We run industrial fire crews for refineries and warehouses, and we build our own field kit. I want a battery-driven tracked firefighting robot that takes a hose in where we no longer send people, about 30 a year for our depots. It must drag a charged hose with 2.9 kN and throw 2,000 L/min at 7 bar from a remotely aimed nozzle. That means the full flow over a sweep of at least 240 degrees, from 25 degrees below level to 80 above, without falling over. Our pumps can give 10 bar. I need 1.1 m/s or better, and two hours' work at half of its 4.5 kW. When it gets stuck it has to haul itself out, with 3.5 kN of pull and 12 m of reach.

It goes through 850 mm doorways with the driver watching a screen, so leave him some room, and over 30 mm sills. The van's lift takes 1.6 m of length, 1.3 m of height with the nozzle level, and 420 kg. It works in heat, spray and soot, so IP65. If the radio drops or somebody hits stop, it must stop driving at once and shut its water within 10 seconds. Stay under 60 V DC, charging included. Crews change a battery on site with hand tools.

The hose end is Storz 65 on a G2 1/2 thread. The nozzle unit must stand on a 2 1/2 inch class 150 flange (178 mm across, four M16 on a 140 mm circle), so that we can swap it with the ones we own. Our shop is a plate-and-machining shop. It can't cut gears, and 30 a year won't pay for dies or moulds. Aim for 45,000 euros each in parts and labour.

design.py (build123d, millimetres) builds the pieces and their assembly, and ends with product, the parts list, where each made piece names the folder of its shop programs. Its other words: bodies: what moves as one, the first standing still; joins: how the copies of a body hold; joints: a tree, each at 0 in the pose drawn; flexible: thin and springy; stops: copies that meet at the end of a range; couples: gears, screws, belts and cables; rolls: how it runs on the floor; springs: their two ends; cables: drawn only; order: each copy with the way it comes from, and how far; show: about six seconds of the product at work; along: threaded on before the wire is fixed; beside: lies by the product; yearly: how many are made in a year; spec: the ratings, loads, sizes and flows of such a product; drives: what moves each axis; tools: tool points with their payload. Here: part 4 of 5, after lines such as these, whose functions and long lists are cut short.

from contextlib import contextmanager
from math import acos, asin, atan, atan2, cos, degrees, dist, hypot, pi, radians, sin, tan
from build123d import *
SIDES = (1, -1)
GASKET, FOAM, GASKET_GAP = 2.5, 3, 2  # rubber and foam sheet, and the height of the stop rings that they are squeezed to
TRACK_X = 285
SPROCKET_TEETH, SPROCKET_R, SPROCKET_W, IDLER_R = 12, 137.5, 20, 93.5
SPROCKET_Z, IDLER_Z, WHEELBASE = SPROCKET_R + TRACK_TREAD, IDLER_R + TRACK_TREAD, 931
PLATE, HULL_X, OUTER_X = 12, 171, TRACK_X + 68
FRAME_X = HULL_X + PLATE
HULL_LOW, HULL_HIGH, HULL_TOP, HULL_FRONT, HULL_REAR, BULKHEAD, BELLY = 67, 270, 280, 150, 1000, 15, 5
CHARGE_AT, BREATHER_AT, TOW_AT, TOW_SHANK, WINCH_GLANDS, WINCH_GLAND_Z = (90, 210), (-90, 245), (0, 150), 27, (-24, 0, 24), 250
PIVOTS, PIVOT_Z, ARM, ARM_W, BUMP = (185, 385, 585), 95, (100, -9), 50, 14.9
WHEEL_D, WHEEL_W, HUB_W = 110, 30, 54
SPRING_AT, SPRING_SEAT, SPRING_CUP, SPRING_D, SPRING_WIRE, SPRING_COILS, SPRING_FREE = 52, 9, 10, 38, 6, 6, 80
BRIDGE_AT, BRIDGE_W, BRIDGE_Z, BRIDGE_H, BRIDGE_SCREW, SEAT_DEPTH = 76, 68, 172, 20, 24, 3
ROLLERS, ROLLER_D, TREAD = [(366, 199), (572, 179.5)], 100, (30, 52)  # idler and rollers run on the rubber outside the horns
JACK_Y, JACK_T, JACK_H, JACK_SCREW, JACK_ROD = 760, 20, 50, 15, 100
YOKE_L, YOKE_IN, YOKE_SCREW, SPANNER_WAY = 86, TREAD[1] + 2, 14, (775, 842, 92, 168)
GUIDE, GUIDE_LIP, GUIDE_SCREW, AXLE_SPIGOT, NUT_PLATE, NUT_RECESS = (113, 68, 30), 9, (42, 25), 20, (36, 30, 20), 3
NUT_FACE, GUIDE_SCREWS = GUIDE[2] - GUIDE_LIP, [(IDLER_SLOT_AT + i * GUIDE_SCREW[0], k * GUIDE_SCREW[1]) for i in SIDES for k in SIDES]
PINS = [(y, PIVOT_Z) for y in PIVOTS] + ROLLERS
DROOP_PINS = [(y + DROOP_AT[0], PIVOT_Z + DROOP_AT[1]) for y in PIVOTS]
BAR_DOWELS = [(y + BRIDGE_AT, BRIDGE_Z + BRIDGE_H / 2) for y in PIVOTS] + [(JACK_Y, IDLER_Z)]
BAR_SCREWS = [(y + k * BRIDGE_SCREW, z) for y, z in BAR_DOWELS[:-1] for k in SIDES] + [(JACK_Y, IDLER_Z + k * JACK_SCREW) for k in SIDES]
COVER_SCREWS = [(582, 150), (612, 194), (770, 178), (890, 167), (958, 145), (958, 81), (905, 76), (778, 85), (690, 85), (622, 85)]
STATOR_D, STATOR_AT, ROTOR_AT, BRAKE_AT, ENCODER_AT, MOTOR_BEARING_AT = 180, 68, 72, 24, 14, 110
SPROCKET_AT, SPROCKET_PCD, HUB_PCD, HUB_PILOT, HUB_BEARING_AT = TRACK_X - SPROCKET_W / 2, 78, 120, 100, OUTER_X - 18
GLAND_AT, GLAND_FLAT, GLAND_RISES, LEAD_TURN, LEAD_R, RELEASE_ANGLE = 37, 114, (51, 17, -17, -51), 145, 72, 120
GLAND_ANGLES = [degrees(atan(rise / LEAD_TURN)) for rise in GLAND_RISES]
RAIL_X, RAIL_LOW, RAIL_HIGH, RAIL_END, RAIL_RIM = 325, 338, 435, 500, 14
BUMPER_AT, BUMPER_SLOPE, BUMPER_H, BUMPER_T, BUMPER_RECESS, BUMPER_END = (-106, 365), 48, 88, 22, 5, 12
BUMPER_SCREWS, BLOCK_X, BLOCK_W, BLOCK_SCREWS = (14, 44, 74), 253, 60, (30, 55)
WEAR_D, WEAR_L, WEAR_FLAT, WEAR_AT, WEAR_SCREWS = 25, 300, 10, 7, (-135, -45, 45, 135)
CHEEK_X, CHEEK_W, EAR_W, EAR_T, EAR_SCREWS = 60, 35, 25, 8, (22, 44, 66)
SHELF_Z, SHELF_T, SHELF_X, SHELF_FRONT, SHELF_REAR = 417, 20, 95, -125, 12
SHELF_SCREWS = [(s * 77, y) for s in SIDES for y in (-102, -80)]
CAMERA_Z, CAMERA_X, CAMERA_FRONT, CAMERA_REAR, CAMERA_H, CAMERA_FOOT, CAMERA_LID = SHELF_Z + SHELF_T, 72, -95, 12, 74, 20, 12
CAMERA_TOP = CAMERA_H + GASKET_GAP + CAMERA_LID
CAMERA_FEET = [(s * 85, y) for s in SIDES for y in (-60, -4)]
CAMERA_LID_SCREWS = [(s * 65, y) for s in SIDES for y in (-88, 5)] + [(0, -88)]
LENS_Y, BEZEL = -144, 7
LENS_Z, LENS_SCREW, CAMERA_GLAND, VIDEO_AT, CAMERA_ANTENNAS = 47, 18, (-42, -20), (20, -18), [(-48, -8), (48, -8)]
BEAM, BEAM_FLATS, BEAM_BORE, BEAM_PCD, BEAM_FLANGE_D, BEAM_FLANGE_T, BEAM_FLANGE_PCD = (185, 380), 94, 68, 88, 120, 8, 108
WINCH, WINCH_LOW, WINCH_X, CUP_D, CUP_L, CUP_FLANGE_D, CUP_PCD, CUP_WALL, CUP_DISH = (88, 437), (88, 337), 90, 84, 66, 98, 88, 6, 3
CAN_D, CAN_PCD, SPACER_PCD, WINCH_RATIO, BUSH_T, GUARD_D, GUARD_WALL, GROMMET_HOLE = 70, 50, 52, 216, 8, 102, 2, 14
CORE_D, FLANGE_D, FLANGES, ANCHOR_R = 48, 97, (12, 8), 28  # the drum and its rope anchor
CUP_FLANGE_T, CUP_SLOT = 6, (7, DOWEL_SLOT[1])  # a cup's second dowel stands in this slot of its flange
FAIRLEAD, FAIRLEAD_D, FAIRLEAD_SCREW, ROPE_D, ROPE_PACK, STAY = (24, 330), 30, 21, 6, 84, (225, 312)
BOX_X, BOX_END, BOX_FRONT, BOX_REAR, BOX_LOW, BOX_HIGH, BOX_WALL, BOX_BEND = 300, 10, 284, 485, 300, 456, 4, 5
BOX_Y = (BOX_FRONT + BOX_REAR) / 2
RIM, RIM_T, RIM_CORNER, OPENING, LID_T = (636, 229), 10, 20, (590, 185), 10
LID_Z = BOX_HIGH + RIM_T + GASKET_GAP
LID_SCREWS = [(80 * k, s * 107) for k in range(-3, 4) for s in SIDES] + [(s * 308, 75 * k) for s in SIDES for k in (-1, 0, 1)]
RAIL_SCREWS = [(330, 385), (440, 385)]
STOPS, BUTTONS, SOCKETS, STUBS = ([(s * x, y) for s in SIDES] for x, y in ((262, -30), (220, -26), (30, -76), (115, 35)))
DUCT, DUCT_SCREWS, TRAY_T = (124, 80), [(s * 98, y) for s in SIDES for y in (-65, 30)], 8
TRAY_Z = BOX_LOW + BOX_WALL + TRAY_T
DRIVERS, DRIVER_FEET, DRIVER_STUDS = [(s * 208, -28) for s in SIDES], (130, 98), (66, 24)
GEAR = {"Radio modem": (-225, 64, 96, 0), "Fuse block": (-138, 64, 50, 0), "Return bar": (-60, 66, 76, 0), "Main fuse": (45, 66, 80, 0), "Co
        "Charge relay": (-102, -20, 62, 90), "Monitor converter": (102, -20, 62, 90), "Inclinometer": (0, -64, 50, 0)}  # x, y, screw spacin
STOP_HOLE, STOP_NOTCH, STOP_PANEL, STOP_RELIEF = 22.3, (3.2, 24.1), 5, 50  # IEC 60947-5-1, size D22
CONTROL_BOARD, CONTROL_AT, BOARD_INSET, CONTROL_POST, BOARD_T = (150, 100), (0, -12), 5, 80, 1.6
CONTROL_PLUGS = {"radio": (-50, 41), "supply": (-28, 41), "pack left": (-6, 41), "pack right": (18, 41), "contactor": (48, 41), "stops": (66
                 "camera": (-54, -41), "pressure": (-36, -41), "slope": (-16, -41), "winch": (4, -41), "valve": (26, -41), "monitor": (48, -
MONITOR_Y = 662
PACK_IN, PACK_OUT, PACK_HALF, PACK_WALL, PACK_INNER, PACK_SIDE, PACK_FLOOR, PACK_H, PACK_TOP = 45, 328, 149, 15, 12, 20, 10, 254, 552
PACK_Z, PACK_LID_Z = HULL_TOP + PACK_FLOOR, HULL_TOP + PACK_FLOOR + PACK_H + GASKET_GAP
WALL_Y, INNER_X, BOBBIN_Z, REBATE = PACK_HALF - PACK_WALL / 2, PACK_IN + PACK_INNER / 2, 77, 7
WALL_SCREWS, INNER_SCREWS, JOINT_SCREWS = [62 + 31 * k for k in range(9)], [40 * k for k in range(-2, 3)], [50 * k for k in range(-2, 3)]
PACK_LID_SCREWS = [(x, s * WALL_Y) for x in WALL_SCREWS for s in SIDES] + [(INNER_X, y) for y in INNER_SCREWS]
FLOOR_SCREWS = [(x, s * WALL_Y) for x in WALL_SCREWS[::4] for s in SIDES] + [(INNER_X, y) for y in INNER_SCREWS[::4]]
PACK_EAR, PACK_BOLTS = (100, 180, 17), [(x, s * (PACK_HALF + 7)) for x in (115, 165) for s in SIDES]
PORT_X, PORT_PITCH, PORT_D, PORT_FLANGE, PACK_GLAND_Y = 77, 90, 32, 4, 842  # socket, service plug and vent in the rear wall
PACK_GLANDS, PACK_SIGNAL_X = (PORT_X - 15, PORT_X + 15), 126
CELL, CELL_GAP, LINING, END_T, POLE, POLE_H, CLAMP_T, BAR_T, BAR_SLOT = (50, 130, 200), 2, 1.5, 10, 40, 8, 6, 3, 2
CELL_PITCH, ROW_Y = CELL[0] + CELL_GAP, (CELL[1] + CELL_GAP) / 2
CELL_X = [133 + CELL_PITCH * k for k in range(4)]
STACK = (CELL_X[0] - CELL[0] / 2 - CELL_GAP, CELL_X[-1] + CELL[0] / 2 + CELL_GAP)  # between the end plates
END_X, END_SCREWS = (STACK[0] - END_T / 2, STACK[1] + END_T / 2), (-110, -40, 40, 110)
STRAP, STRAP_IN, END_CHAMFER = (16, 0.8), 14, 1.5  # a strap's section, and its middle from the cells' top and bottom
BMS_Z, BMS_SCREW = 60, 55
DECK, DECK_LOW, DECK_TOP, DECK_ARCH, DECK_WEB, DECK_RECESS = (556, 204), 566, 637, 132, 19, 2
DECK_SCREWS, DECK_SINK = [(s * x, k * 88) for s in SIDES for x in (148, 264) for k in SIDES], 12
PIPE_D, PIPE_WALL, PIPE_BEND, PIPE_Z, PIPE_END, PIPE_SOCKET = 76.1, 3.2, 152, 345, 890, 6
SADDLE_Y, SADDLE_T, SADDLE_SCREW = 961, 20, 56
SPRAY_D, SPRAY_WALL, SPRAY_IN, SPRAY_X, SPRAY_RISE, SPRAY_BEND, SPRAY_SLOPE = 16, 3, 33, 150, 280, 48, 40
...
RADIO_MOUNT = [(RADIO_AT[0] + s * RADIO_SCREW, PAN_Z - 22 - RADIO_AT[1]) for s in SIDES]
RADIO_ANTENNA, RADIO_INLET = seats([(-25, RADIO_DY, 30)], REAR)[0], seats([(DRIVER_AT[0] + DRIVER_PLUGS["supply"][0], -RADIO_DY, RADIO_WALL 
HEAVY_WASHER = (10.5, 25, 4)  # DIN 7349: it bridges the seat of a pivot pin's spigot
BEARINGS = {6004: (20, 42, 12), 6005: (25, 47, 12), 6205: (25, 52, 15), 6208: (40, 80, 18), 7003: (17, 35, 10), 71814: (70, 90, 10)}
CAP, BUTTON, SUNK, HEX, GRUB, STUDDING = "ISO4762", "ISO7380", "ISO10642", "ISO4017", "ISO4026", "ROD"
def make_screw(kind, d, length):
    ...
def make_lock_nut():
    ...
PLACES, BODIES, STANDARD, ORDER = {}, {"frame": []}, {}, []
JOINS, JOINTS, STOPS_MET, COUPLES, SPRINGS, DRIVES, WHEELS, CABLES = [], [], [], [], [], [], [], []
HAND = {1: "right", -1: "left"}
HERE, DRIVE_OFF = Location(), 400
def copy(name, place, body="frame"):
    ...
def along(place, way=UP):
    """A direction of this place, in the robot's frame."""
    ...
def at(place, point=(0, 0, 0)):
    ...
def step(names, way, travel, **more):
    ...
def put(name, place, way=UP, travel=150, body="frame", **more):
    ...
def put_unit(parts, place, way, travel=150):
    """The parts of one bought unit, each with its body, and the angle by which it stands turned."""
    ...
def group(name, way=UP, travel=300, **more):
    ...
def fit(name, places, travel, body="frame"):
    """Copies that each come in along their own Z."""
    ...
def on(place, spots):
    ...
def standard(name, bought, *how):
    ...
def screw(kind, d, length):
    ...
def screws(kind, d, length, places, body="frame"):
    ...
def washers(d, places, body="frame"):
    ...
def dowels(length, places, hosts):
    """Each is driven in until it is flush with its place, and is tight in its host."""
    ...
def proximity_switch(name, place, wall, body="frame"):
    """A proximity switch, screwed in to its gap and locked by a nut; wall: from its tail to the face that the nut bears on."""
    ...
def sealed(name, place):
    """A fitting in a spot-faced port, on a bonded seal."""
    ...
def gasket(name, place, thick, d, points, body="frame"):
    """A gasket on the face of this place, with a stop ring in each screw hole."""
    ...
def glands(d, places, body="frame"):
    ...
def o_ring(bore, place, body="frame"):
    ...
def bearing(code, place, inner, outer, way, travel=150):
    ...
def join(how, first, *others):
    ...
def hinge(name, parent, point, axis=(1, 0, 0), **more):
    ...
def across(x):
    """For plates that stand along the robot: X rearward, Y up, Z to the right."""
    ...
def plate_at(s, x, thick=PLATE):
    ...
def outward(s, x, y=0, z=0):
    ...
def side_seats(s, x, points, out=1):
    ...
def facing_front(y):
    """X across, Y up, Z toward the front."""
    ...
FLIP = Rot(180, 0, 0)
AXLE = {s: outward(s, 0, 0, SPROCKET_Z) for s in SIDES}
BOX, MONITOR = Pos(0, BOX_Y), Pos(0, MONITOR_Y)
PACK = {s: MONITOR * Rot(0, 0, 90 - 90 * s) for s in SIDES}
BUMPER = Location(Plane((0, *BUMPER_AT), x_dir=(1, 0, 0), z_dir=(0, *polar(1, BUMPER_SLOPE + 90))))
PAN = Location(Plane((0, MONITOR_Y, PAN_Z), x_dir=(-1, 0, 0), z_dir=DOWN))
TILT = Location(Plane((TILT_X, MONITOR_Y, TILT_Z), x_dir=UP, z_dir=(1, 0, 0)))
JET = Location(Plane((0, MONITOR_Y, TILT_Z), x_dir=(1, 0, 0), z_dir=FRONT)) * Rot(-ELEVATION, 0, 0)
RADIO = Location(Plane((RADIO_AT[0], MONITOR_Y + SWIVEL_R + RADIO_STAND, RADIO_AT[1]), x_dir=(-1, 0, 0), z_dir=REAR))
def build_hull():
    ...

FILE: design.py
def build_arm(s, number, y):
    out, place = (s, 0, 0), across(s * TRACK_X) * Pos(y, PIVOT_Z)
    arm = hinge(f"{HAND[s]} arm {number}", "frame", at(place), range=[0, BUMP])
    hub = place * Pos(ARM)
    wheels = hinge(f"{HAND[s]} road wheel {number}", arm, at(hub))
    with group(arm, out, 160):
        lever = put("Swing arm", place, body=arm)
        join("press", lever, *fit("Arm bush", [place * turn * Pos(0, 0, ARM_W / 2) for turn in (HERE, FLIP)], 25, arm))
        first = bearing(6004, hub * Pos(0, 0, ARM_W / 2 - 12), wheels, arm, (1, 0, 0), 20)
        axle = put("Wheel axle", hub, (-1, 0, 0), 80, wheels)
        second = bearing(6004, hub * Pos(0, 0, -ARM_W / 2), wheels, arm, (-1, 0, 0), 40)
        join("press", axle, first[0], second[0])
        join("press", lever, first[1], second[1])
        tyres = fit("Road wheel", [hub, hub * FLIP], 30, wheels)
        fit("Lock washer", [hub * turn * Pos(0, 0, WHEEL_SEAT) for turn in (HERE, FLIP)], 12, wheels)
        screws(CAP, 8, 20, [hub * turn * Pos(0, 0, WHEEL_SEAT + LOCK_WASHER) for turn in (HERE, FLIP)], wheels)
    put("Pivot sleeve", outward(s, FRAME_X, y, PIVOT_Z), out, 50)
    seat = (s * TRACK_X, y + SPRING_AT, PIVOT_Z + SPRING_SEAT)
    SPRINGS.append({"copy": put("Spring", Pos(seat), body=arm), "from": [arm, list(seat)], "to": ["frame", [*seat[:2], BRIDGE_Z + SEAT_DEPTH]]})
    with group(f"{HAND[s]} bridge {number}", UP, 150):
        bridge = put("Spring bridge", Pos(s * FRAME_X, y + BRIDGE_AT, BRIDGE_Z) * Rot(0, 0, 90 - 90 * s))
        buffer = fit("Buffer", below([(s * TRACK_X, y + ARM[0])], BRIDGE_Z + SEAT_DEPTH), 20)[0]
    STOPS_MET.append({"joint": arm, "at": BUMP, "between": [lever, buffer]})
    return arm, wheels, tyres[0], bridge


def build_guide_wheel(s, name, code, centre, pin, number=""):
    place = outward(s, TRACK_X, *centre)
    body = hinge(f"{HAND[s]} {name.lower()} {number}".strip(), "frame", at(place))
    wheel = put(name, place, body=body)
    for turn in (HERE, FLIP):
        inner, outer = bearing(code, place * turn * Pos(0, 0, HUB_W / 2 - BEARINGS[code][2]), "frame", body, along(place * turn), 50)
        join("press", wheel, outer, put(f"{name} seal", place * turn * Pos(0, 0, HUB_W / 2 + 1), along(place * turn), 30, body))
        join("press", pin, inner)
    return body, wheel


def build_tensioner(s, pin):
    """The idler in its yoke, whose one rod pushes both ends of the axle alike."""
    out, bar = (s, 0, 0), Location(Plane((s * TRACK_X, WHEELBASE - YOKE_L, IDLER_Z), x_dir=(1, 0, 0), z_dir=FRONT))
    with group(f"{HAND[s]} tensioner", out, 180):
        idler = build_guide_wheel(s, "Idler", 6205, (WHEELBASE, IDLER_Z), pin)
        put("Yoke bar", bar, FRONT, 30)
        for k in SIDES:
            put("Yoke arm", across(s * TRACK_X + k * (YOKE_IN + PLATE / 2) - PLATE / 2) * Pos(WHEELBASE, IDLER_Z), (k, 0, 0), 20)
        screws(CAP, 6, 35, on(bar, above(YOKE_SCREWS, JACK_T)))
        with group(f"{HAND[s]} jack", FRONT, 40):
            jack = put("Jack bar", Location(Plane((s * FRAME_X, JACK_Y, IDLER_Z), x_dir=out, z_dir=FRONT)))
            screws(STUDDING, 12, JACK_ROD, seats([(s * TRACK_X, JACK_Y - JACK_T / 2 + 1 + JACK_ROD, IDLER_Z)], REAR))
            put(standard("Lock nut M12", "ISO7040 M12", make_lock_nut), bar * Pos(0, 0, JACK_T), REAR, 50)
    return idler, jack


def build_running_gear(s, shaft):
    axle, out, sprocket, idler_at = AXLE[s], (s, 0, 0), f"{HAND[s]} sprocket", (WHEELBASE, IDLER_Z)
    teeth = put("Sprocket", axle * Pos(0, 0, SPROCKET_AT), out, 100, sprocket)
    screws(CAP, 10, 30, on(axle, above(SPROCKET_SCREWS, SPROCKET_AT + SPROCKET_W)), sprocket)
    pins = fit("Pivot pin", [outward(s, FRAME_X, *p) for p in PINS], 30)
    fit("Heavy washer", side_seats(s, HULL_X, PINS, -1), 10)
    screws(CAP, 10, 20, side_seats(s, HULL_X - HEAVY_WASHER[2], PINS, -1))
    rollers = []
    for k, (centre, pin) in enumerate(zip(ROLLERS, pins[len(PIVOTS):])):
        with group(f"{HAND[s]} top roller {k + 1}", out, 160):
            rollers.append(build_guide_wheel(s, "Top roller", 6004, centre, pin, k + 1))
        put("Pivot sleeve", outward(s, FRAME_X, *centre), out, 50)
    arms = [build_arm(s, k + 1, y) for k, y in enumerate(PIVOTS)]  # each hangs free, with its spring slack, until its bridge is fast and its droop pin goes in
    with group(f"{HAND[s]} idler guide", out, 30):
        put("Idler guide", outward(s, FRAME_X, *idler_at))
        put("Nut plate", outward(s, FRAME_X + NUT_FACE - NUT_PLATE[2], *idler_at), (-s, 0, 0), 30)
    screws(CAP, 8, 25, side_seats(s, HULL_X, moved(GUIDE_SCREWS, idler_at), -1))
    idler, jack = build_tensioner(s, put("Idler axle", outward(s, FRAME_X, *idler_at), out, 30))
    put("Idler sleeve", outward(s, FRAME_X, *idler_at), out, 50)
    for x, way in ((HULL_X, -1), (OUTER_X + PLATE, 1)):
        dowels(2 * PLATE, side_seats(s, x, BAR_DOWELS, way), [arm[3] for arm in arms] + [jack])
    screws(CAP, 8, 25, side_seats(s, HULL_X, BAR_SCREWS, -1))
    fit("Droop pin", [outward(s, FRAME_X, *p) for p in DROOP_PINS], 200)
    track = put("Track", across(s * TRACK_X), None, in_place="wound")  # an endless band: with the idler backed off it is laid on the sprocket, the rollers and the road wheels, and levered over the idler last
    put(f"Outer plate {HAND[s]}", across(s * OUTER_X), out, 40)
    screws(SUNK, 10, 30, side_seats(s, OUTER_X + PLATE, PINS))
    screws(SUNK, 8, 25, side_seats(s, OUTER_X + PLATE, BAR_SCREWS))
    screws(HEX, 12, 180, washers(12, side_seats(s, OUTER_X + PLATE, [idler_at])))
    with group(f"{HAND[s]} hub cover", out, 60):
        cover = put("Hub cover", axle)
        inner, outer = bearing(6208, axle * Pos(0, 0, HUB_BEARING_AT), sprocket, "frame", (-s, 0, 0), 30)
    join("press", cover, outer)
    join("press", shaft, inner)
    screws(BUTTON, 6, 16, on(axle, above(HUB_SCREWS, HUB_FACE)))
    put("Side cover", plate_at(s, OUTER_X + PLATE, 3), out, 30)
    screws(BUTTON, 5, 12, side_seats(s, OUTER_X + PLATE + 3, COVER_SCREWS))
    for body, wheel in [idler] + rollers + [arm[1:3] for arm in arms]:
        COUPLES.append({"follows": body, "drive": sprocket, "between": [wheel, teeth], "belt": track})
    STOPS_MET.extend({"joint": arm, "at": 0, "between": [tyre, track]} for arm, _, tyre, _ in arms)
    WHEELS.append([sprocket, teeth])


def build_winch():
    drum, rotor = (hinge(name, "frame", (0, *WINCH)) for name in ("winch", "winch rotor"))
    middle, fitted = outward(1, 0, *WINCH), {}

    def cheek(s):
        plate = put("Winch cheek", plate_at(s, WINCH_X))
        dowels(PLATE + CUP_FLANGE_T, on(outward(s, CUP_X, *WINCH), above(CUP_DOWELS, CUP_FLANGE_T)), [plate] * len(CUP_DOWELS))
        join("press", plate, put("Drum bush", outward(s, 0, *WINCH), (-s, 0, 0), 30))
        return plate

    def cup(s, centre, parts):
        place = outward(s, CUP_X, *centre)
        with group(parts[0][0].lower(), (s, 0, 0), 50):
            join("press", put("Winch cup", place), put("Lead grommet" if s > 0 else "Motor grommet", place * Pos(0, 0, CUP_END), (s, 0, 0), 10))
            fitted.update(zip((name for name, _ in parts), put_unit(parts, place, (-s, 0, 0), 70)))
            screws(SUNK, 6, 16, on(place, above(CAN_SCREWS, CUP_END)))
        screws(CAP, 4, 16, on(place, above(CUP_SCREWS, CUP_FLANGE_T)))

    with group("winch", UP, 250):
        right = cheek(1)
        tie = put("Winch tie", outward(1, 0, *WINCH_LOW), (-1, 0, 0), 30)
        join("press", tie, *fit("Lead grommet", below([(x, WINCH_LOW[0]) for x in WINCH_GLANDS], WINCH_LOW[1] - 25), 15))
        with group("drum", (-1, 0, 0), 50):
            barrel = put("Winch drum", middle, body=drum)
            join("linked", barrel, put("Rope", middle, None, body=drum, in_place="wound"))
            screws(GRUB, 8, 16, on(middle, radial([270], ANCHOR_R + ROPE_D / 2 - 0.5 + 16, ANCHOR_AT)), drum)
        put("Drum guard", middle, (-1, 0, 0), 210)
        step([copy("Fairlead", outward(1, 0, *p)) for p in FAIRLEAD_SCREWS], FRONT, 60)
        put("Centre beam", across(-WINCH_X) * Pos(BEAM), REAR, 130)
        with group("left cheek", (-1, 0, 0), 40):
            join("press", tie, right, cheek(-1))
        for s in SIDES:
            screws(CAP, 10, 25, side_seats(s, CUP_X, FAIRLEAD_SCREWS))
            screws(CAP, 6, 25, side_seats(s, CUP_X, moved(BEAM_SCREWS, BEAM)))
        screws(BUTTON, 4, 10, on(middle, GUARD_SCREWS))
        cup(1, WINCH, [("Winch reducer", "frame"), ("Winch output", drum), ("Winch input", rotor)])
        put("Winch shaft", middle, (-1, 0, 0), 260, rotor)
        cup(-1, WINCH, [("Winch motor", "frame"), ("Winch rotor", rotor)])
        cup(1, WINCH_LOW, [("Winch brake relay", "frame")])
        cup(-1, WINCH_LOW, [("Winch driver", "frame")])
        fit("Winch spacer", [outward(s, 0, *BEAM) for s in SIDES], 80)
        fit("Winch stay", [outward(s, 0, *STAY) for s in SIDES], 80)
        screws(CAP, 12, 30, [seat for s in SIDES for seat in side_seats(s, WINCH_X, [STAY], -1)])
    for s in SIDES:
        screws(CAP, 12, 30, side_seats(s, FRAME_X, [STAY]))
        screws(CAP, 8, 90, side_seats(s, FRAME_X, moved(SPACER_SCREWS, BEAM)))
        place = outward(s, FRAME_X, *BEAM)
        with group(f"{HAND[s]} beam", (s, 0, 0), 40):
            put("Outer beam", place * Pos(0, 0, BEAM_FLANGE_T))
            put("Beam flange", place, (-s, 0, 0), 20)
            screws(SUNK, 6, 20, on(place, below(BEAM_SCREWS)))
        screws(CAP, 5, 20, on(place, above(TOWER_SCREWS, BEAM_FLANGE_T)))
    COUPLES.append({"follows": rotor, "drive": drum, "ratio": WINCH_RATIO, "between": [fitted["Winch input"], fitted["Winch output"]], "unit": True})
    DRIVES.append({"joint": drum, "by": [fitted["Winch motor"], fitted["Winch rotor"]], "rated": 160, "peak": 330, "speed": 80, "brake": True})


def build_electronics_box():
    put("Pedestal", BOX * Pos(0, 0, HULL_TOP))
    with group("box", UP, 250):
        tub = put("Box tub", BOX * Pos(0, 0, BOX_LOW))
        ends = [put("Box end", plate_at(s, BOX_X, BOX_END), (s, 0, 0), 20) for s in SIDES]
        join("weld", tub, *ends)  # TIG fillets
        join("weld", put("Box rim", BOX * Pos(0, 0, BOX_HIGH), UP, 20), tub, *ends)
    with group("tray", UP, 200):
        join("glue", put("Gear tray", BOX * Pos(0, 0, TRAY_Z - TRAY_T)), put("Duct liner", BOX, UP, 50))
        fit("Traction driver", [BOX * Pos(*p, TRAY_Z) for p in DRIVERS], 30)
        for name, (x, y, _, angle) in GEAR.items():
            put(name, BOX * Pos(x, y, TRAY_Z) * Rot(0, 0, angle), UP, 80)
        screws(CAP, 5, 12, on(BOX, above(DRIVER_SCREWS + GEAR_SCREWS, TRAY_Z + 5)))
        fit("Tall post", on(BOX, above(board_holes(CONTROL_BOARD, CONTROL_AT), TRAY_Z)), 10)
        put("Control board", BOX * Pos(*CONTROL_AT, TRAY_Z + CONTROL_POST), UP, 20)
        screws(CAP, 3, 6, on(BOX, above(board_holes(CONTROL_BOARD, CONTROL_AT), TRAY_Z + CONTROL_POST + BOARD_T)))
    screws(CAP, 8, 40, on(BOX, above(DUCT_SCREWS, TRAY_Z)))
    gasket("Box gasket", BOX * Pos(0, 0, LID_Z - GASKET_GAP), GASKET, 5, LID_SCREWS)
    top = LID_Z + LID_T
    with group("lid", UP, 100):
        put("Box lid", BOX * Pos(0, 0, LID_Z))
        for place in on(BOX, above(STOPS, top)):
            button = put("Stop button", place, UP, 45)
            fit("Stop nut", [place * FLIP * Pos(0, 0, STOP_PANEL)], 30)
            join("snap", button, put("Contact block", place, DOWN, 20))
        for name, places in (("Push button", BUTTONS), ("Stub antenna", STUBS)):
            fit(name, on(BOX, above(places, top)), 45)
        sockets = fit("Socket", on(BOX, above(SOCKETS, top)), 20)
    screws(BUTTON, 5, 20, on(BOX, above(LID_SCREWS, top)))
    for socket, place in zip(sockets, on(BOX, above(SOCKETS, top))):
        join("press", socket, put_unit([("Plug", "frame"), ("Plug ring", "frame")], place, UP, 20)[0])  # it latches, and a pull on its sleeve frees it


def build_bay():
    for s in SIDES:
        put(f"Rail {HAND[s]}", across(s * RAIL_X), (s, 0, 0), 40)
        screws(SUNK, 6, 25, side_seats(s, RAIL_X + PLATE, moved(BEAM_SCREWS, BEAM)))
        step([copy("Rail spacer", outward(s, BOX_X + BOX_END, *p)) for p in RAIL_SCREWS], DOWN, 62)
        screws(SUNK, 8, 35, side_seats(s, RAIL_X + PLATE, RAIL_SCREWS))
    camera = Pos(0, 0, CAMERA_Z)
    with group("bumper", FRONT, 200):
        put("Bumper", BUMPER)
        for s in SIDES:
            put("Push block", across(s * BLOCK_X), along(BUMPER), 30)
            put(f"Camera cheek {HAND[s]}", across(s * CHEEK_X), along(BUMPER), 30)
        screws(CAP, 6, 30, on(BUMPER, below(BLOCK_HOLES, -BUMPER_T)))
        screws(CAP, 8, 25, on(BUMPER, above(EAR_HOLES, EAR_T - BUMPER_RECESS)))
        bar = BUMPER * Location(Plane((0, WEAR_AT, -BUMPER_T - WEAR_FLAT), x_dir=UP, z_dir=(1, 0, 0)))
        put("Wear bar", bar, along(BUMPER, DOWN), 30)
        screws(CAP, 6, 20, on(bar, seats([(-1, 0, z) for z in WEAR_SCREWS], (-1, 0, 0))))
        put("Camera shelf", Pos(0, 0, SHELF_Z), UP, 40)
        screws(SUNK, 6, 30, above(SHELF_SCREWS, CAMERA_Z))
    for s in SIDES:
        screws(SUNK, 6, 25, side_seats(s, RAIL_X + PLATE, RAIL_BUMPER_SCREWS))
    with group("camera", UP, 60):
        put("Camera body", camera)
        glands(16, on(camera, below([CAMERA_GLAND])))
        put("Video transmitter", camera * Pos(*VIDEO_AT, CAMERA_FLOOR), UP, 80)
        screws(CAP, 3, 8, on(camera, above(VIDEO_SCREWS, CAMERA_FLOOR + 3)))
        lens = facing_front(LENS_Y) * Pos(0, CAMERA_Z + LENS_Z)
        put_unit([("Camera", "frame"), ("Camera window", "frame")], lens, FRONT, 80)
        screws(BUTTON, 4, 10, on(lens, above(LENS_SCREWS, 4)))
        gasket("Camera gasket", camera * Pos(0, 0, CAMERA_H), FOAM, 4, CAMERA_LID_SCREWS)
        put("Camera lid", camera * Pos(0, 0, CAMERA_TOP - CAMERA_LID), UP, 20)
        screws(CAP, 4, 16, on(camera, above(CAMERA_LID_SCREWS, CAMERA_TOP - 4)))
        for name, p in zip(("Video antenna", "Folded antenna"), CAMERA_ANTENNAS[::-1]):
            put(name, camera * Pos(*p, CAMERA_TOP) * Rot(0, 0, 14 * (p[0] < 0)), UP, 15)
    screws(CAP, 6, 30, on(camera, above(CAMERA_FEET, CAMERA_FOOT)))


def build_cells(s):
    """The stack is laid up loose on the bench, drawn together by 5 to its length, strapped, and lowered into the box as one block."""
    pack, middle, out, level = PACK[s], sum(STACK) / 2, (s, 0, 0), CELL_LOW + CELL[2] / 2
    near, far, top = ROW_Y - POLE, ROW_Y + POLE, CELL_TOP + POLE_H

    def pads(x):
        step([copy("Cell pad", pack * across(x - FOAM / 2) * Pos(k * ROW_Y, level)) for k in SIDES], out, 30)

    with group(f"{HAND[s]} cell stack", UP, 280):
        ends = [put("End plate", pack * across(END_X[0]) * Pos(0, PACK_Z) * Rot(0, 180, 0))]
        for x in CELL_X:
            pads(x - CELL_PITCH / 2)
            step([copy("Cell", pack * Pos(x, k * ROW_Y, CELL_LOW)) for k in SIDES], out, 30)
        pads(CELL_X[-1] + CELL_PITCH / 2)
        put("Row lining", pack * facing_front(LINING / 2) * Pos(middle, level), UP, 220)
        ends.append(put("End plate", pack * across(END_X[1]) * Pos(0, PACK_Z), out, 30))
        for z in (CELL_LOW + STRAP_IN, CELL_TOP - STRAP_IN):
            join("tie", put("Cell strap", pack * Pos(middle, 0, z), None, in_place="wound"), *ends)
        put("Cell clamp", pack * Pos(0, 0, CELL_TOP), UP, 80)
        screws(CAP, 5, 16, on(pack, above(END_HOLES, CELL_TOP + CLAMP_T)))
    screws(SUNK, 5, 20, on(pack, below(END_HOLES, HULL_TOP)))
    bars = [Pos(x + CELL_PITCH / 2, k * y, top) for x, y in zip(CELL_X, (far, near, far)) for k in SIDES] + [Pos(CELL_X[-1], 0, top) * Rot(0, 0, 90)]
    fit("Bus bar", on(pack, bars), 70)
    fit("Cable lug", [lug_at(s, k) for k in SIDES], 70)
    screws(CAP, 6, 12, on(pack, above(POLES, top + BAR_T)))


def lug_at(s, k):
    """The rear (1) or front (-1) lug of a box; both point inward and rearward."""
    return Pos(s * CELL_X[0], MONITOR_Y + k * (ROW_Y - POLE), CELL_TOP + POLE_H) * Rot(0, 0, -90 + 45 * s)


def port_at(s, level):
    return Location(Plane((s * PORT_X, MONITOR_Y + PACK_HALF, PACK_Z + PACK_H / 2 + level * PORT_PITCH), x_dir=(1, 0, 0), z_dir=REAR))


def build_battery(s):
    """A closed box that is built and tested on the bench. With its plug, its four screws and the deck's four out, it slides out sideways."""
    pack, out, middle = PACK[s], (s, 0, 0), PACK_Z + PACK_H / 2
    inner, stack = pack * across(PACK_IN) * Pos(0, middle), sum(STACK) / 2
    with group(f"{HAND[s]} battery box", out, 320):
        put("Battery inner side", inner)
        put("Battery monitor", inner * Pos(0, BMS_Z, PACK_INNER), out, 20)
        screws(CAP, 4, 10, on(inner, above([(k * BMS_SCREW, BMS_Z) for k in SIDES], PACK_INNER + 3)))
        for k in SIDES:
            wall = pack * Location(Plane((0, k * PACK_ROOM, middle), x_dir=(1, 0, 0), z_dir=(0, k, 0)))
            plate = put("Battery rear wall" if k == s else "Battery wall", wall, along(wall), 20)
            screws(BUTTON, 5, 25, on(wall, above([(INNER_X, z) for z in JOINT_SCREWS], PACK_WALL)))
            join("glue", plate, put("Row lining", wall * Pos(stack, k * (middle - CELL_LOW - CELL[2] / 2), -LINING), along(wall, DOWN), 20))
        floor = put("Battery floor", pack * Pos(0, 0, HULL_TOP), DOWN, 20)
        screws(SUNK, 5, 20, on(pack, below(FLOOR_SCREWS, HULL_TOP)))
        join("glue", floor, put("Floor lining", pack * Pos(stack, 0, PACK_Z), UP, 280))
        side = pack * across(PACK_OUT)
        put("Battery outer side", side, out, 20)
        fit("Carry bobbin", on(side, above(BOBBINS, PACK_SIDE)), 20)
        screws(CAP, 8, 45, on(side, above(BOBBINS, PACK_SIDE + 14)))
        holder, socket, _ = (fit(name, [port_at(s, level)], 30)[0] for name, level in (("Service socket", 1), ("Pack socket", 0), ("Pack vent", -1)))
        build_cells(s)
        gasket("Battery gasket", pack * Pos(0, 0, PACK_LID_Z - GASKET_GAP), GASKET, 5, PACK_LID_SCREWS)
        put("Battery lid", pack * Pos(0, 0, PACK_LID_Z), UP, 30)
        screws(BUTTON, 5, 16, on(pack, above(PACK_LID_SCREWS, PACK_TOP)))
    screws(CAP, 8, 20, on(pack, above(PACK_BOLTS, PACK_Z)))
    return socket, holder


def connect_battery(s, socket, holder):
    join("press", socket, *fit("Pack plug", [port_at(s, 0)], 20))  # both plugs latch
    join("press", holder, *fit("Pack fuse", [port_at(s, 1)], 20))


def on_pipe(y):
    return Location(Plane((0, y, PIPE_Z), x_dir=DOWN, z_dir=REAR))


INLET, VALVE, ADAPTER, FOOT = on_pipe(PIPE_END), on_pipe(VALVE_Y), on_pipe(ADAPTER_Y), MONITOR * Pos(0, 0, FOOT_Z)


def build_water_main():
    saddle = facing_front(SADDLE_Y) * Pos(0, PIPE_Z)
    arms = [Location(Plane((0, ADAPTER_Y + ADAPTER_PORT, PIPE_Z), x_dir=(s, 0, 0), z_dir=(0, *polar(1, 180 - SPRAY_SLOPE)))) for s in SIDES]
    put("Pipe saddle", saddle * Rot(0, 0, 180))
    with group("water main", UP, 400):
        pipe = put("Water main", HERE)
        join("weld", pipe, put("Main flange", MONITOR * Pos(0, 0, MAIN_FLANGE_Z), UP, 20), put("Inlet nipple", INLET, REAR, 20))  # TIG, all round
        o_ring(VALVE_SOCKET - 5, INLET * Pos(0, 0, NIPPLE_L + SPIGOT / 2))
        valve = put_unit([("Water valve", "frame"), ("Valve piston", "valve")], VALVE, REAR, 30)
        for p, seat in zip(VALVE_BOLTS, on(INLET, below(VALVE_BOLTS, NIPPLE_L - NECK_FLANGE_T))):
            put(screw(CAP, 8, 25), seat, None, path=[along(seat, (0, 0, 27)), along(INLET, (0, 2 * p[1], 0))])
        with group("inlet", REAR, 30):
            join("weld", put("Inlet adapter", ADAPTER), *[put("Spray arm", arm, (s, 0, 0), 20) for s, arm in zip(SIDES, arms)])
            o_ring(VALVE_SOCKET - 5, ADAPTER * Pos(0, 0, -SPIGOT / 2))
        screws(CAP, 8, 25, on(ADAPTER, above(VALVE_BOLTS, NECK_FLANGE_T)))
        put("Inlet gasket", ADAPTER * Pos(0, 0, ADAPTER_L + (INLET_SQUEEZED - INLET_GASKET) / 2), REAR, 10)
        put("Hose inlet", on_pipe(INLET_AT), REAR, 40)
    JOINTS.append({"name": "valve", "type": "slide", "on": "frame", "moves": "valve", "at": at(VALVE), "axis": list(UP), "range": [0, VALVE_LIFT]})
    STOPS_MET.extend({"joint": "valve", "at": lift, "between": valve[::-1]} for lift in (0, VALVE_LIFT))
    DRIVES.append({"joint": "valve", "by": valve, "rated": 300, "peak": 3000, "speed": 40})  # the water moves the piston: 300 N a bar. It opens and regulates at this speed; the last 6 mm of closing take 5 s, against water hammer
    shut_offs = fit("Spray valve", [arm * Pos(SPRAY_X, 0, SPRAY_RISE - SPRAY_VALVE_L) for arm in arms], 15)
    nozzles = fit("Spray nozzle", [arm * Pos(SPRAY_X, 0, SPRAY_RISE) for arm in arms], 15)
    for k, (shut_off, nozzle) in enumerate(zip(shut_offs, nozzles)):
        join("glue", f"Spray arm-{k + 1}", shut_off)  # thread sealant, which a spanner breaks
        join("glue", shut_off, nozzle)
    for place in (ADAPTER * ADAPTER_DRAIN, VALVE * VALVE_DRAIN):
        sealed("Drain valve", place)
    put("Pipe saddle", saddle)
    screws(CAP, 8, 140, washers(8, above([(s * SADDLE_SCREW, SADDLE_Y) for s in SIDES], PIPE_Z + SADDLE_H)))
    o_ring(61, MONITOR * Pos(0, 0, MAIN_FLANGE_Z + MAIN_FLANGE_T + MAIN_SPIGOT / 2))
    put("Deck", MONITOR * Pos(0, 0, DECK_LOW), UP, 100)
    screws(CAP, 8, 70, on(MONITOR, above(DECK_SCREWS, DECK_TOP - DECK_SINK)))

def build_swivel(name, place, spindle_body, motor_end, speed, limits, angle=0):
    """One worm-driven swivel, from its spindle's flange toward the loop. Its housing rides on the pan link. limits: the limit screws' places.

    The two angular contact bearings stand back to back, so their load centres are 104 apart: the jet at 10 bar puts 4.4 kN on the near one, a third of its static rating.
    """
    way, end = along(place, DOWN), worm_end(motor_end)
    core, worm_angle = place * Rot(0, 0, -angle), -WHEEL_TEETH * angle
    shaft = place * Location(Plane((0, -CENTRES, WORM_AT), x_dir=REAR, z_dir=(motor_end, 0, 0))) * Rot(0, 0, worm_angle)
    screw_body = hinge(f"{name} worm", "pan", at(shaft), along(shaft))
    with group(f"{name} spindle", way, 40):
        spindle = put("Spindle", core, body=spindle_body)
        o_ring(SOCKET - 5, place * Pos(0, 0, SWIVEL_END + SPIGOT / 2), spindle_body)
        o_ring(SKIRT - 5, place * Pos(0, 0, SKIRT_SEAL_AT), spindle_body)
    screws(CAP, 5, 16, on(core, below(SPINDLE_SCREWS, SWIVEL_FACE + 5)), spindle_body)
    far = bearing(71814, place * Pos(0, 0, SWIVEL_BEARINGS[1]), spindle_body, "pan", way, 90)
    put("Key", core, along(core, (1, 0, 0)), 40, spindle_body)
    cover = put("Swivel cover", place * Rot(0, 0, 90 - 90 * motor_end), way, 110, "pan")  # its lug points to the rear
    wheel = put("Worm wheel", core, way, 80, spindle_body)
    housing = put("Swivel housing", place, way, 100, "pan")
    for p in SWIVEL_COVER_SCREWS:
        put(screw(BUTTON, 4, 25), place * Pos(*p, SWIVEL_END), None, body="pan", path=[along(place, (0, 0, 27)), along(place, (2 * p[0], 0, 0))])
    near = bearing(71814, place * Pos(0, 0, SWIVEL_BEARINGS[0]), spindle_body, "pan", way, 50)
    join("snap", spindle, put("Circlip", place, way, 40, spindle_body))  # shims under it take out the bearings' play, and are not drawn
    for bore, z in NOSE_SEALS[::-1]:
        o_ring(bore - 5, place * Pos(0, 0, z), spindle_body)
    stops = fit(standard("Cap screw M6x8", f"{CAP} M6x8 {LIMIT_CLASS}", make_screw, CAP, 6, 8), limits, 10, spindle_body)
    STOPS_MET.extend({"joint": name, "at": value, "between": [stop, cover]} for value, stop in zip(next(j["range"] for j in JOINTS if j["name"] == name), (stops[-1], stops[0])))
    worm = put("Worm", shaft, along(shaft), 180, screw_body, lead=WORM_LEAD, at=at(shaft))
    for turn in (HERE, FLIP):
        inner, outer = bearing(7003, shaft * turn * Pos(0, 0, WORM_BEARING), screw_body, "pan", along(shaft * turn), 60)
        join("press", worm, inner)
        join("press", housing, outer)
    join("press", spindle, far[0], near[0])
    join("press", cover, far[1])
    join("press", housing, near[1])
    motor = put_unit([("Gearmotor", "pan"), ("Gearmotor hub", screw_body, worm_angle)], place * end, along(shaft), 30)
    cap = put("Worm cap", place * worm_end(-motor_end), along(shaft, DOWN), 50, "pan")  # shims under it set the worm's end float, and are not drawn
    join("press", cap, *fit("Worm seal", [place * worm_end(-motor_end) * Pos(0, 0, 6 - SHAFT_SEAL[2])], 40, "pan"))
    screws(CAP, 5, 14, [place * worm_end(s) * seat for s in SIDES for seat in above(MOTOR_LUGS, 6)], "pan")
    put("Motor cover", place * end * Pos(COVER_SHIFT, 0), along(shaft), 120, "pan")
    screws(SUNK, 4, 16, on(place * end, above(MOTOR_COVER_SCREWS, MOTOR_L + 10)), "pan")
    knob = shaft * FLIP * Pos(0, 0, KNOB_AT)
    put("Override knob", knob, along(knob), 40, screw_body)
    screws(GRUB, 5, 8, on(knob, radial([0], 12.5, KNOB_SCREW_AT)), screw_body)
    proximity_switch("Tooth sensor", place * TOOTH_SENSOR, TOOTH_TAIL - SWIVEL_R, "pan")
    fit("Grease nipple", on(place, radial(GREASE_AT[:1], SWIVEL_R, GREASE_AT[1])), 8, "pan")
    COUPLES.append({"follows": screw_body, "drive": name, "ratio": -WHEEL_TEETH, "between": [worm, wheel]})
    DRIVES.append({"joint": name, "by": motor, "rated": 80, "peak": 120, "speed": speed, "brake": True})
    return housing


def build_nozzle():
    ahead, behind, under = along(JET), along(JET, DOWN), along(JET, FRONT)
    with group("nozzle", ahead, 60):
        barrel = put("Nozzle body", JET, body="tilt")
        o_ring(61, JET * Pos(0, 0, BARREL_AT + 5), "tilt")
        o_ring(79, JET * Pos(0, 0, NOZZLE_END - 20), "tilt")
        for z in GUIDE_RINGS:
            put("Guide ring", JET * Pos(0, 0, z), None, body="tilt", in_place="wound")
        put("Spider", JET, behind, 20, "tilt")
        with group("baffle", ahead, 270):
            put("Baffle stem", JET, body="tilt")
            put("Baffle", JET, ahead, 20, "tilt")
        screws(CAP, 8, 30, on(JET, below([(0, 0)], SPIDER_AT)), "tilt")
        sleeve = put("Pattern sleeve", JET, ahead, 110, "pattern")
        put("Sleeve lug", JET, under, 20, "pattern")
        screws(CAP, 4, 16, on(JET, seats([(0, LUG_FOOT, z) for z in LUG_SCREWS], FRONT)), "pattern")
        put("Actuator post", JET, under, 20, "tilt")
        actuator = put_unit([("Actuator", "tilt"), ("Actuator rod", "pattern")], JET, under, 70)
        screws(CAP, 6, 70, on(JET, seats([(0, ACTUATOR_LOW + ACTUATOR_CUT - 1, z) for z in POST_SCREWS], FRONT)), "tilt")
        screws(CAP, 6, 35, on(JET, above([ROD], LUG_AT + LUG_T)), "pattern")
    screws(GRUB, 8, 12, on(JET, radial(NOZZLE_ANGLES, ELBOW_HUB / 2, NOZZLE_SCREW_AT)), "tilt")
    JOINTS.append({"name": "pattern", "type": "slide", "on": "tilt", "moves": "pattern", "at": at(JET, (0, 0, SLEEVE_AT)), "axis": ahead, "range": [0, STROKE]})
    STOPS_MET.extend([{"joint": "pattern", "at": 0, "between": [sleeve, barrel]}, {"joint": "pattern", "at": STROKE, "between": actuator[::-1]}])
    DRIVES.append({"joint": "pattern", "by": actuator, "rated": 400, "peak": 600, "speed": 6, "brake": True})


def build_monitor():
    # The Water valve's own pilots hold the monitor's pressure, whatever the pump gives and with no help from the controller: 4.5 bar (27 L/s), which makes 880 N m abeam at the worst tilt.
    # Its 7 bar pilot (33 L/s) is wired through the Sector switch, and works only within 40 degrees of straight ahead: 940 N m sideways at the sector's edge.
    # 7 bar would tip the robot from 53 degrees on, so the Control board holds the pan at 40 until the Pressure sensor reads 4.5 bar.
    # On a slope the Control board, from pan, tilt, the Inclinometer and the Pressure sensor, drops to the low pilot or shuts the valve; so does its spring, unless the drives are armed.
    hinge("pan", "frame", at(PAN), UP, range=list(PAN_RANGE))
    hinge("tilt", "pan", at(JET), (-1, 0, 0), range=[limit - ELEVATION for limit in TILT_RANGE])
    o_ring(FOOT_SEAL, FOOT * Pos(0, 0, FOOT_GROOVE / 2))
    put("Monitor base", FOOT, UP, 40)
    screws(HEX, 16, 55, on(FOOT, above(FOOT_BOLTS, FOOT_T)))
    sealed("Drain valve", FOOT * BASE_DRAIN)
    housing = build_swivel("pan", PAN, "frame", 1, 24, on(FOOT, PAN_LIMIT))
    put("Switch bracket", FOOT * Pos(0, 0, BRACKET_Z), REAR, 30)
    screws(CAP, 5, 25, on(FOOT, bracket_screws(BRACKET_END, BRACKET_Z)))
    proximity_switch("Sector switch", FOOT * SECTOR_SWITCH, BRACKET_Z - SECTOR_SWITCH.position.Z)
    sealed("Pressure sensor", FOOT * PRESSURE_PORT)
    join("glue", housing, *fit("Rating plate", [facing_front(MONITOR_Y - SWIVEL_FRONT) * Pos(0, PAN_Z - SWIVEL_END + 3 + RATING_PLATE[1] / 2)], 10, "pan"))
    put("Loop", MONITOR, UP, 30, "pan")
    screws(CAP, 6, 25, on(PAN, below(LOOP_SCREWS, SPOT_FACE - FLANGE_T)), "pan")
    with group("tilt swivel", None, turn={"at": at(TILT), "axis": [1, 0, 0], "angle": 6}, path=[[NOSE + PILOT_L + 2, 0, 0], [0, 0, 300]]):  # it goes on with its motor swung rearward
        put("Outlet elbow", JET, body="tilt")
        build_swivel("tilt", TILT, "tilt", -1, 12, on(JET, TILT_LIMITS), ELEVATION)
    screws(CAP, 6, 25, on(TILT, below(LOOP_SCREWS, SPOT_FACE - FLANGE_T)), "pan")
    build_nozzle()
    put("Radio stand", RADIO * Pos(RADIO_AT[0], RADIO_MOUNT[0][1], -RADIO_STAND), REAR, 40, "pan")
    with group("radio box", REAR, 60):
        put("Radio box", RADIO, body="pan")
        glands(12, on(RADIO, below(RADIO_GLANDS)), "pan")
        glands(16, [RADIO * RADIO_INLET], "pan")
        fit("Monitor antenna", [RADIO * RADIO_ANTENNA], 15, "pan")
        fit("Short post", on(RADIO, above(board_holes(DRIVER_BOARD, DRIVER_AT), RADIO_WALL)), 55, "pan")
        put("Driver board", RADIO * Pos(*DRIVER_AT, RADIO_WALL + DRIVER_POST), REAR, 50, "pan")
        screws(CAP, 3, 6, on(RADIO, above(board_holes(DRIVER_BOARD, DRIVER_AT), RADIO_WALL + DRIVER_POST + BOARD_T)), "pan")
    screws(CAP, 5, 30, on(RADIO, above(RADIO_MOUNT, RADIO_WALL)), "pan")
    gasket("Radio gasket", RADIO * Pos(0, 0, RADIO_BOX[2]), FOAM, 4, RADIO_LID_SCREWS, "pan")
    lid = RADIO * Pos(0, 0, RADIO_BOX[2] + GASKET_GAP)
    with group("radio lid", REAR, 20):
        put("Radio lid", lid, body="pan")
        put("Monitor receiver", lid, FRONT, 10, "pan")
        screws(BUTTON, 3, 10, on(lid, above(RECEIVER_SCREWS, RADIO_LID)), "pan")
    screws(BUTTON, 4, 12, on(lid, above(RADIO_LID_SCREWS, RADIO_LID)), "pan")


def lay_out_controls():
    place = Pos(*TRANSMITTER_AT, DECK_TOP) * Rot(0, -TRANSMITTER_LEAN, 0)
    put_unit([(name, "transmitter") for name in ("Transmitter", "Transmitter boot", "Keypad")], place, (1, 0, 0), 150)
    JOINTS.append({"name": "transmitter", "type": "slide", "on": "frame", "moves": "transmitter", "at": at(place), "axis": [0.96, 0, 0.28], "range": [0, 300], "loose": True})
    JOINTS.append({"name": "console", "type": "slide", "on": "frame", "moves": "console", "at": [*CONSOLE_AT, 0], "axis": list(REAR), "range": [0, DRIVE_OFF], "loose": True})
    return put_unit([("Console", "console"), ("Console screen", "console")], Pos(CONSOLE_AT), (1, 0, 0), 150)


for side, sprocket_shaft in build_hull().items():
    build_running_gear(side, sprocket_shaft)
put("Belly plate", Pos(0, 0, HULL_LOW - BELLY), DOWN, 20)
screws(BUTTON, 6, 16, below(BELLY_HOLES, HULL_LOW - BELLY))
put("Top plate", Pos(0, 0, HULL_HIGH), UP, 220)
screws(SUNK, 6, 20, above(TOP_HOLES, HULL_TOP))
fit("Battery gland", above(TOP_GLANDS[20], HULL_TOP), 10)
glands(12, above(TOP_GLANDS[12], HULL_TOP))
build_winch()
build_electronics_box()
build_bay()
PORTS = {side: build_battery(side) for side in SIDES}
build_water_main()
build_monitor()
for side, ports in PORTS.items():
    connect_battery(side, *ports)
BESIDE = lay_out_controls()


# ---------------------------------------------------------------- cables

def cable(d, *points, finish="black rubber", bend=3.1):
    """A cable along a line of points, its corners rounded. A body's name among them carries the points that follow."""
    line, body = [], "frame"
    for p in points:
        if isinstance(p, str):
            body = p
        else:
            line.append((body, Vector(p)))
    runs = [b[1] - a[1] for a, b in zip(line, line[1:])]
    cuts = [0] + [bend * d * tan(radians(u.get_angle(v)) / 2) for u, v in zip(runs, runs[1:])] + [0]
    for k, run in enumerate(runs):
        squeeze = min(1, run.length / (cuts[k] + cuts[k + 1] or 1))
        cuts[k:k + 2] = [cuts[k] * squeeze, cuts[k + 1] * squeeze]
    through = []
    for k, run in enumerate(runs):
        way, spare = run.normalized(), run.length - cuts[k] - cuts[k + 1]
        ends = [(line[k][0], line[k][1] + way * cuts[k]), (line[k + 1][0], line[k + 1][1] - way * cuts[k + 1])]
        through += [[on_body, [round(v, 2) for v in p], [round(v, 4) for v in way]] for on_body, p in ends[:1 + (spare > 0.5)]]
    CABLES.append({"d": d, "finish": finish, "through": through})


def within(place, *points):
    return [at(place, p) for p in points]


def hop(a, b, z):
    """Up from one terminal, across at this height, and on to the other."""
    return a, (*a[:2], z), (*b[:2], z), b


def control_plug(name, shift=0):
    """shift: along a plug at the board's end, for one of two cables."""
    x, y = moved([CONTROL_PLUGS[name]], CONTROL_AT)[0]
    return x, BOX_Y + y + shift, TRAY_Z + CONTROL_POST + BOARD_T


def on_gear(name, x, z, y=0):
    return GEAR[name][0] + x, BOX_Y + GEAR[name][1] + y, TRAY_Z + z


def down_the_duct(plug, x, y, level):
    """From a plug at the control board's edge, round that edge and under the board, down into the hull."""
    side = BOX_Y + CONTROL_AT[1] + (CONTROL_BOARD[1] / 2 + 29) * (1 if plug[1] > BOX_Y else -1)
    return *hop(plug, (plug[0], side, 376), 415), (x, BOX_Y + y, 376), (x, BOX_Y + y, level)


MAIN, POWER, PHASE, HYBRID, CORE_4, SIGNAL = 12, 10, 8.5, 7, 5, 4  # diameters: 50, 25 and 16 mm2, brake with encoder, 4 mm2, signals
PLUS, MINUS, LIVE = "red rubber", "black rubber", "orange rubber"


def wire_drives():
    for s in SIDES:
        axle, face, y = AXLE[s], s * (DRIVERS[0][0] - 72), BOX_Y + DRIVERS[0][1]
        for k, (rise, angle) in enumerate(zip(GLAND_RISES, GLAND_ANGLES)):
            z, riser = SPROCKET_Z + rise, (s * 48, y + 6 + 10.5 * k)
            way = (s * GLAND_AT, LEAD_TURN, z), (s * GLAND_AT, 230, z), (riser[0], 300, z), (*riser, z), (*riser, 346), (face, riser[1], 346)
            if k < 3:
                cable(PHASE, *within(axle, *[(*polar(LEAD_R, s * angle), x) for x in (STATOR_AT, GLAND_AT)]), *way, finish=LIVE)
            else:
                cable(HYBRID, at(axle, (*polar(55, s * angle), GLAND_AT)), *way)  # it ends on the brake's terminal strip, where the encoder's lead joins it
        cable(3, *within(axle, *[(*polar(r, -s * 35), x) for r, x in ((23, 18), (68, 18), (68, 40), (55, 40))]))
        cable(CORE_4, *hop(control_plug(f"drive {HAND[s]}"), (s * 105, y - 30, 346), 412), (face, y - 30, 346))
        stud_x, stud_z = s * (DRIVERS[0][0] - DRIVER_STUDS[0]), TRAY_Z + 58
        cable(POWER, *hop(on_gear("Contactor", 13, 70), (stud_x, y - s * DRIVER_STUDS[1], stud_z), 448), finish=PLUS)
        cable(POWER, *hop(on_gear("Return bar", -20, 34), (stud_x, y + s * DRIVER_STUDS[1], stud_z), 434 if s > 0 else 424))


def wire_battery(s):
    """Inside one box: the rear pole goes by the service plug's fuse, the front pole straight to the socket."""
    rear, front = (at(lug_at(s, k), (-LUG_L, 0, LUG_RISE)) for k in SIDES)
    (x, y, upper), lower = at(port_at(s, 1), (0, 0, -PORT_INSIDE)), at(port_at(s, 0))[2]
    outer, inner, unit = x + s * 7, x - s * 7, (s * (PACK_IN + PACK_INNER + 7), MONITOR_Y, PACK_Z + PACK_H / 2 + BMS_Z)
    cable(MAIN, rear, (outer, rear[1] + abs(rear[0] - outer), upper), (outer, y, upper), finish=PLUS)
    cable(MAIN, (inner, y, upper), (inner, y - 40, upper), (inner, y - 40, lower), (inner, y, lower), finish=PLUS)
    drop = (x, front[1] + abs(front[0] - x))
    cable(MAIN, front, (*drop, upper), (*drop, lower), (outer, y - 30, lower), (outer, y, lower))
    cable(SIGNAL, (*unit[:2], unit[2] - 30), (*unit[:2], lower - 11), (x, y - 30, lower - 11), (x, y, lower - 11))
    cable(SIGNAL, *hop((unit[0], MONITOR_Y - 14, unit[2] + 30), (s * (CELL_X[1] + CELL_PITCH / 2), MONITOR_Y - ROW_Y + POLE, CELL_TOP + POLE_H + BAR_T), 528))


def wire_supply():
    low, plug_z = 215, PACK_Z + PACK_H / 2

    def from_plug(x):
        return (x, PACK_GLAND_Y, plug_z - PLUG_HALF[1]), (x, PACK_GLAND_Y, low)

    def fuse_way(i, k):
        return on_gear("Fuse block", 11 * i, 34, 14 * k)

    cable(MAIN, *from_plug(PACK_GLANDS[0]), *from_plug(-PACK_GLANDS[0])[::-1], finish=PLUS)
    for s, stud_at, finish in ((1, on_gear("Main fuse", -22, 29, -6), PLUS), (-1, on_gear("Return bar", 20, 29, -6), MINUS)):
        wire_battery(s)
        cable(MAIN, *from_plug(s * PACK_GLANDS[1]), (stud_at[0], BOX_Y + 18, low), (stud_at[0], BOX_Y + 18, stud_at[2]), stud_at, finish=finish)
        gland = (s * PACK_SIGNAL_X, PACK_GLAND_Y)
        cable(CORE_4, *down_the_duct(control_plug(f"pack {HAND[s]}"), 5 * s - 2, 26, 236), (*gland, 236), (*gland, plug_z), (s * (PORT_X + PLUG_HALF[0]), PACK_GLAND_Y, plug_z))
    cable(6, *hop(on_gear("Main fuse", 22, 34), on_gear("Contactor", -13, 70), 402), finish=PLUS)  # a flat braid of 70 mm2
    riser, relay = (-22, BOX_Y - 30), [on_gear("Charge relay", x, 24, -15) for x in (-16, 11, -3)]
    cable(11, (CHARGE_AT[0], HULL_REAR - BULKHEAD, CHARGE_AT[1]), (CHARGE_AT[0], 950, CHARGE_AT[1]), (60, 880, 165), (riser[0], 560, 165), (*riser, 165), *hop((*riser, 300), relay[1], 372)[1:])
    cable(6, *hop(relay[0], fuse_way(0, -1), 384), finish=PLUS)
    cable(SIGNAL, *hop(control_plug("charge"), relay[2], 408))
    cable(CORE_4, *hop(on_gear("Main fuse", 22, 34, 4), fuse_way(1, 1), 392), finish=PLUS)
    cable(CORE_4, *hop(on_gear("Contactor", 13, 70, 4), fuse_way(0, 1), 436), finish=PLUS)
    cable(CORE_4, *hop(on_gear("Return bar", -20, 34, 4), on_gear("Fuse block", 15, 34, 7), 366))
    cable(6, *hop(fuse_way(-1, 1), on_gear("Converter", -10, 40, 14), 461))
    cable(6, *hop(fuse_way(0, 0), on_gear("Monitor converter", -4, 24, -14), 461))
    cable(CORE_4, *hop(on_gear("Converter", 18, 40, 2), control_plug("supply"), 424))
    cable(SIGNAL, *hop(control_plug("contactor"), on_gear("Contactor", 0, 58, -15), 410))
    for way, x, gland, lane, finish in ((fuse_way(1, 0), -8, WINCH_GLANDS[0], -3, PLUS), (fuse_way(1, -1), 0, WINCH_GLANDS[1], 3, MINUS)):
        cable(CORE_4, *hop(way, (-102, BOX_Y + 20 + x, 358 - x), 400 - x), (x, BOX_Y - 4 - x, 358 - x), *to_winch(x, -4 - x, gland, lane), finish=finish)


def wire_water():
    valve, sensor = VALVE_GLANDS["valve"], VALVE_GLANDS["pressure"]
    pilots, over_pipe = PIPE_Z + BONNET[1] + PILOT_H / 2, PIPE_Z + 95
    tail, switch = at(FOOT * PRESSURE_PORT * ON_SEAL, (0, 0, SENSOR_TOP)), at(FOOT * SECTOR_SWITCH)
    cable(6, *down_the_duct(control_plug("valve"), 12, 26, 248), (12, valve[1], 248), (*valve, 248), (*valve, pilots), (valve[0], VALVE_Y, pilots), (40, VALVE_Y, pilots))
    cable(CORE_4, *down_the_duct(control_plug("pressure"), -18, 26, 248), (-18, sensor[1], 248), (*sensor, 248), (*sensor, over_pipe), (0, sensor[1], over_pipe), (0, tail[1] + 24, over_pipe), (0, tail[1] + 24, tail[2]), tail)
    cable(SIGNAL, switch, (*switch[:2], switch[2] - 30), (18, 795, switch[2] - 30), (18, 795, pilots), (18, VALVE_Y - 25, pilots))
    for s, place in zip(SIDES, PLACES["Spray valve"]):
        x, y, z = at(place, (-SPRAY_VALVE_D / 2, 0, 34))
        cable(SIGNAL, (x, y, z), (s * 70, y, z), (s * 70, VALVE_Y - 14, pilots + 8), (s * 40, VALVE_Y - 14, pilots + 8))
    cable(SIGNAL, *hop(control_plug("slope"), on_gear("Inclinometer", -12, 20, -15), 410))


def wire_lid():
    cable(SIGNAL, *hop(control_plug("radio"), on_gear("Radio modem", 20, 26, -18), 416))
    top = LID_Z + LID_T
    for s, stop, button, stub, socket in zip(SIDES, STOPS, BUTTONS, STUBS, SOCKETS):
        cable(CORE_4, *hop(control_plug("stops", -4 * s), at(BOX, (stop[0], stop[1] - 14, top - 46)), 415))
        cable(SIGNAL, *hop(on_gear("Converter", 0, 40, -12) if s > 0 else control_plug("button"), at(BOX, (*button, top - 26)), 435))
        cable(3, *hop(on_gear("Radio modem", -8 + 8 * s, 26, -10 * s), at(BOX, (*stub, LID_Z)), 450 + 5 * s))
        cable(SIGNAL, *hop(control_plug("monitor" if s > 0 else "camera"), at(BOX, (socket[0] - 4 * (s > 0), socket[1], top - 14)), 430))
    cable(6, *hop(on_gear("Monitor converter", 16, 24, -20), at(BOX, (SOCKETS[0][0] + 4, SOCKETS[0][1], top - 14)), 444))
    left, right = (at(BOX, (*p, top + 62)) for p in SOCKETS[::-1])
    gland = (*CAMERA_GLAND, CAMERA_Z)
    video = (VIDEO_AT[0] - 11, CAMERA_GLAND[1], CAMERA_Z + CAMERA_FLOOR + 20)
    cable(8, left, (*left[:2], 570), (-104, 240, 552), (-160, 150, 522), (-198, 55, 480), (-208, 5, 425), (-208, -8, 352), (-150, -14, 325), (*gland[:2], 345), (*gland[:2], 400), *hop((*gland[:2], 450), video, video[2] + 27)[1:], bend=12)
    inlet = RADIO * RADIO_INLET
    cable(8, right, (*right[:2], 584), (125, 420, 562), (225, 478, 560), (312, 520, 566), (338, 620, 598), (300, 715, 648), (200, 775, 666), (40, 830, 662), (-110, 790, 652), (-140, 755, 700), (-95, 760, 752),
          "pan", at(inlet, (0, 0, 84)), at(inlet, (0, 0, 30)), at(inlet, (0, 0, -RADIO_DY - DRIVER_AT[1] - DRIVER_PLUGS["supply"][1])), bend=12)
    top, lens = video[2], CAMERA_Z + LENS_Z
    cable(SIGNAL, (0, LENS_Y + 72, lens), (0, -56, lens), (VIDEO_AT[0] + 4, VIDEO_AT[1] - 10, lens), (VIDEO_AT[0] + 4, VIDEO_AT[1] - 10, top))
    for s, foot in zip(SIDES, CAMERA_ANTENNAS[::-1]):
        cable(3, *hop((VIDEO_AT[0] + 2 * s, VIDEO_AT[1] + 8, top), (*foot, CAMERA_Z + CAMERA_TOP - 10), top + 28))


def to_winch(x, y, gland, lane):
    """From under the duct through one gland and one grommet, and along the tie to the winch's driver."""
    level, (tie_y, tie_z) = WINCH_GLAND_Z, WINCH_LOW
    return (x, BOX_Y + y, level), (x, 320, level), (gland, 240, level), (gland, tie_y, level), (gland, tie_y, tie_z + lane), (-CUP_X - 8, tie_y, tie_z + lane)


def wire_winch():
    (y, z), low = WINCH, WINCH_LOW[1]
    cable(CORE_4, *down_the_duct(control_plug("winch"), 12, -24, WINCH_GLAND_Z)[:-1], *to_winch(12, -24, WINCH_GLANDS[2], 9))
    cable(SIGNAL, (-CUP_X - 8, y + 8, low), (CUP_X + 20, y + 8, low))
    for s, d in ((1, CORE_4), (-1, 9)):
        end, bow = s * (CUP_X + CAN_END), s * (CUP_X + CUP_L + 3.1 * d)
        cable(d, (end, y, low), (bow, y, low), (bow, y, z), (end, y, z))
    eye = [(x, FAIRLEAD[0] + y, FAIRLEAD[1] + 2.5) for x, y in ((0, 8), (0, -25), (21, -60), (21, -100), (-21, -100), (-21, -60), (-4, -32))]
    cable(ROPE_D, (0, *polar(ROPE_PACK / 2 - ROPE_D / 2, -47, WINCH)), *eye, finish="black plastic")
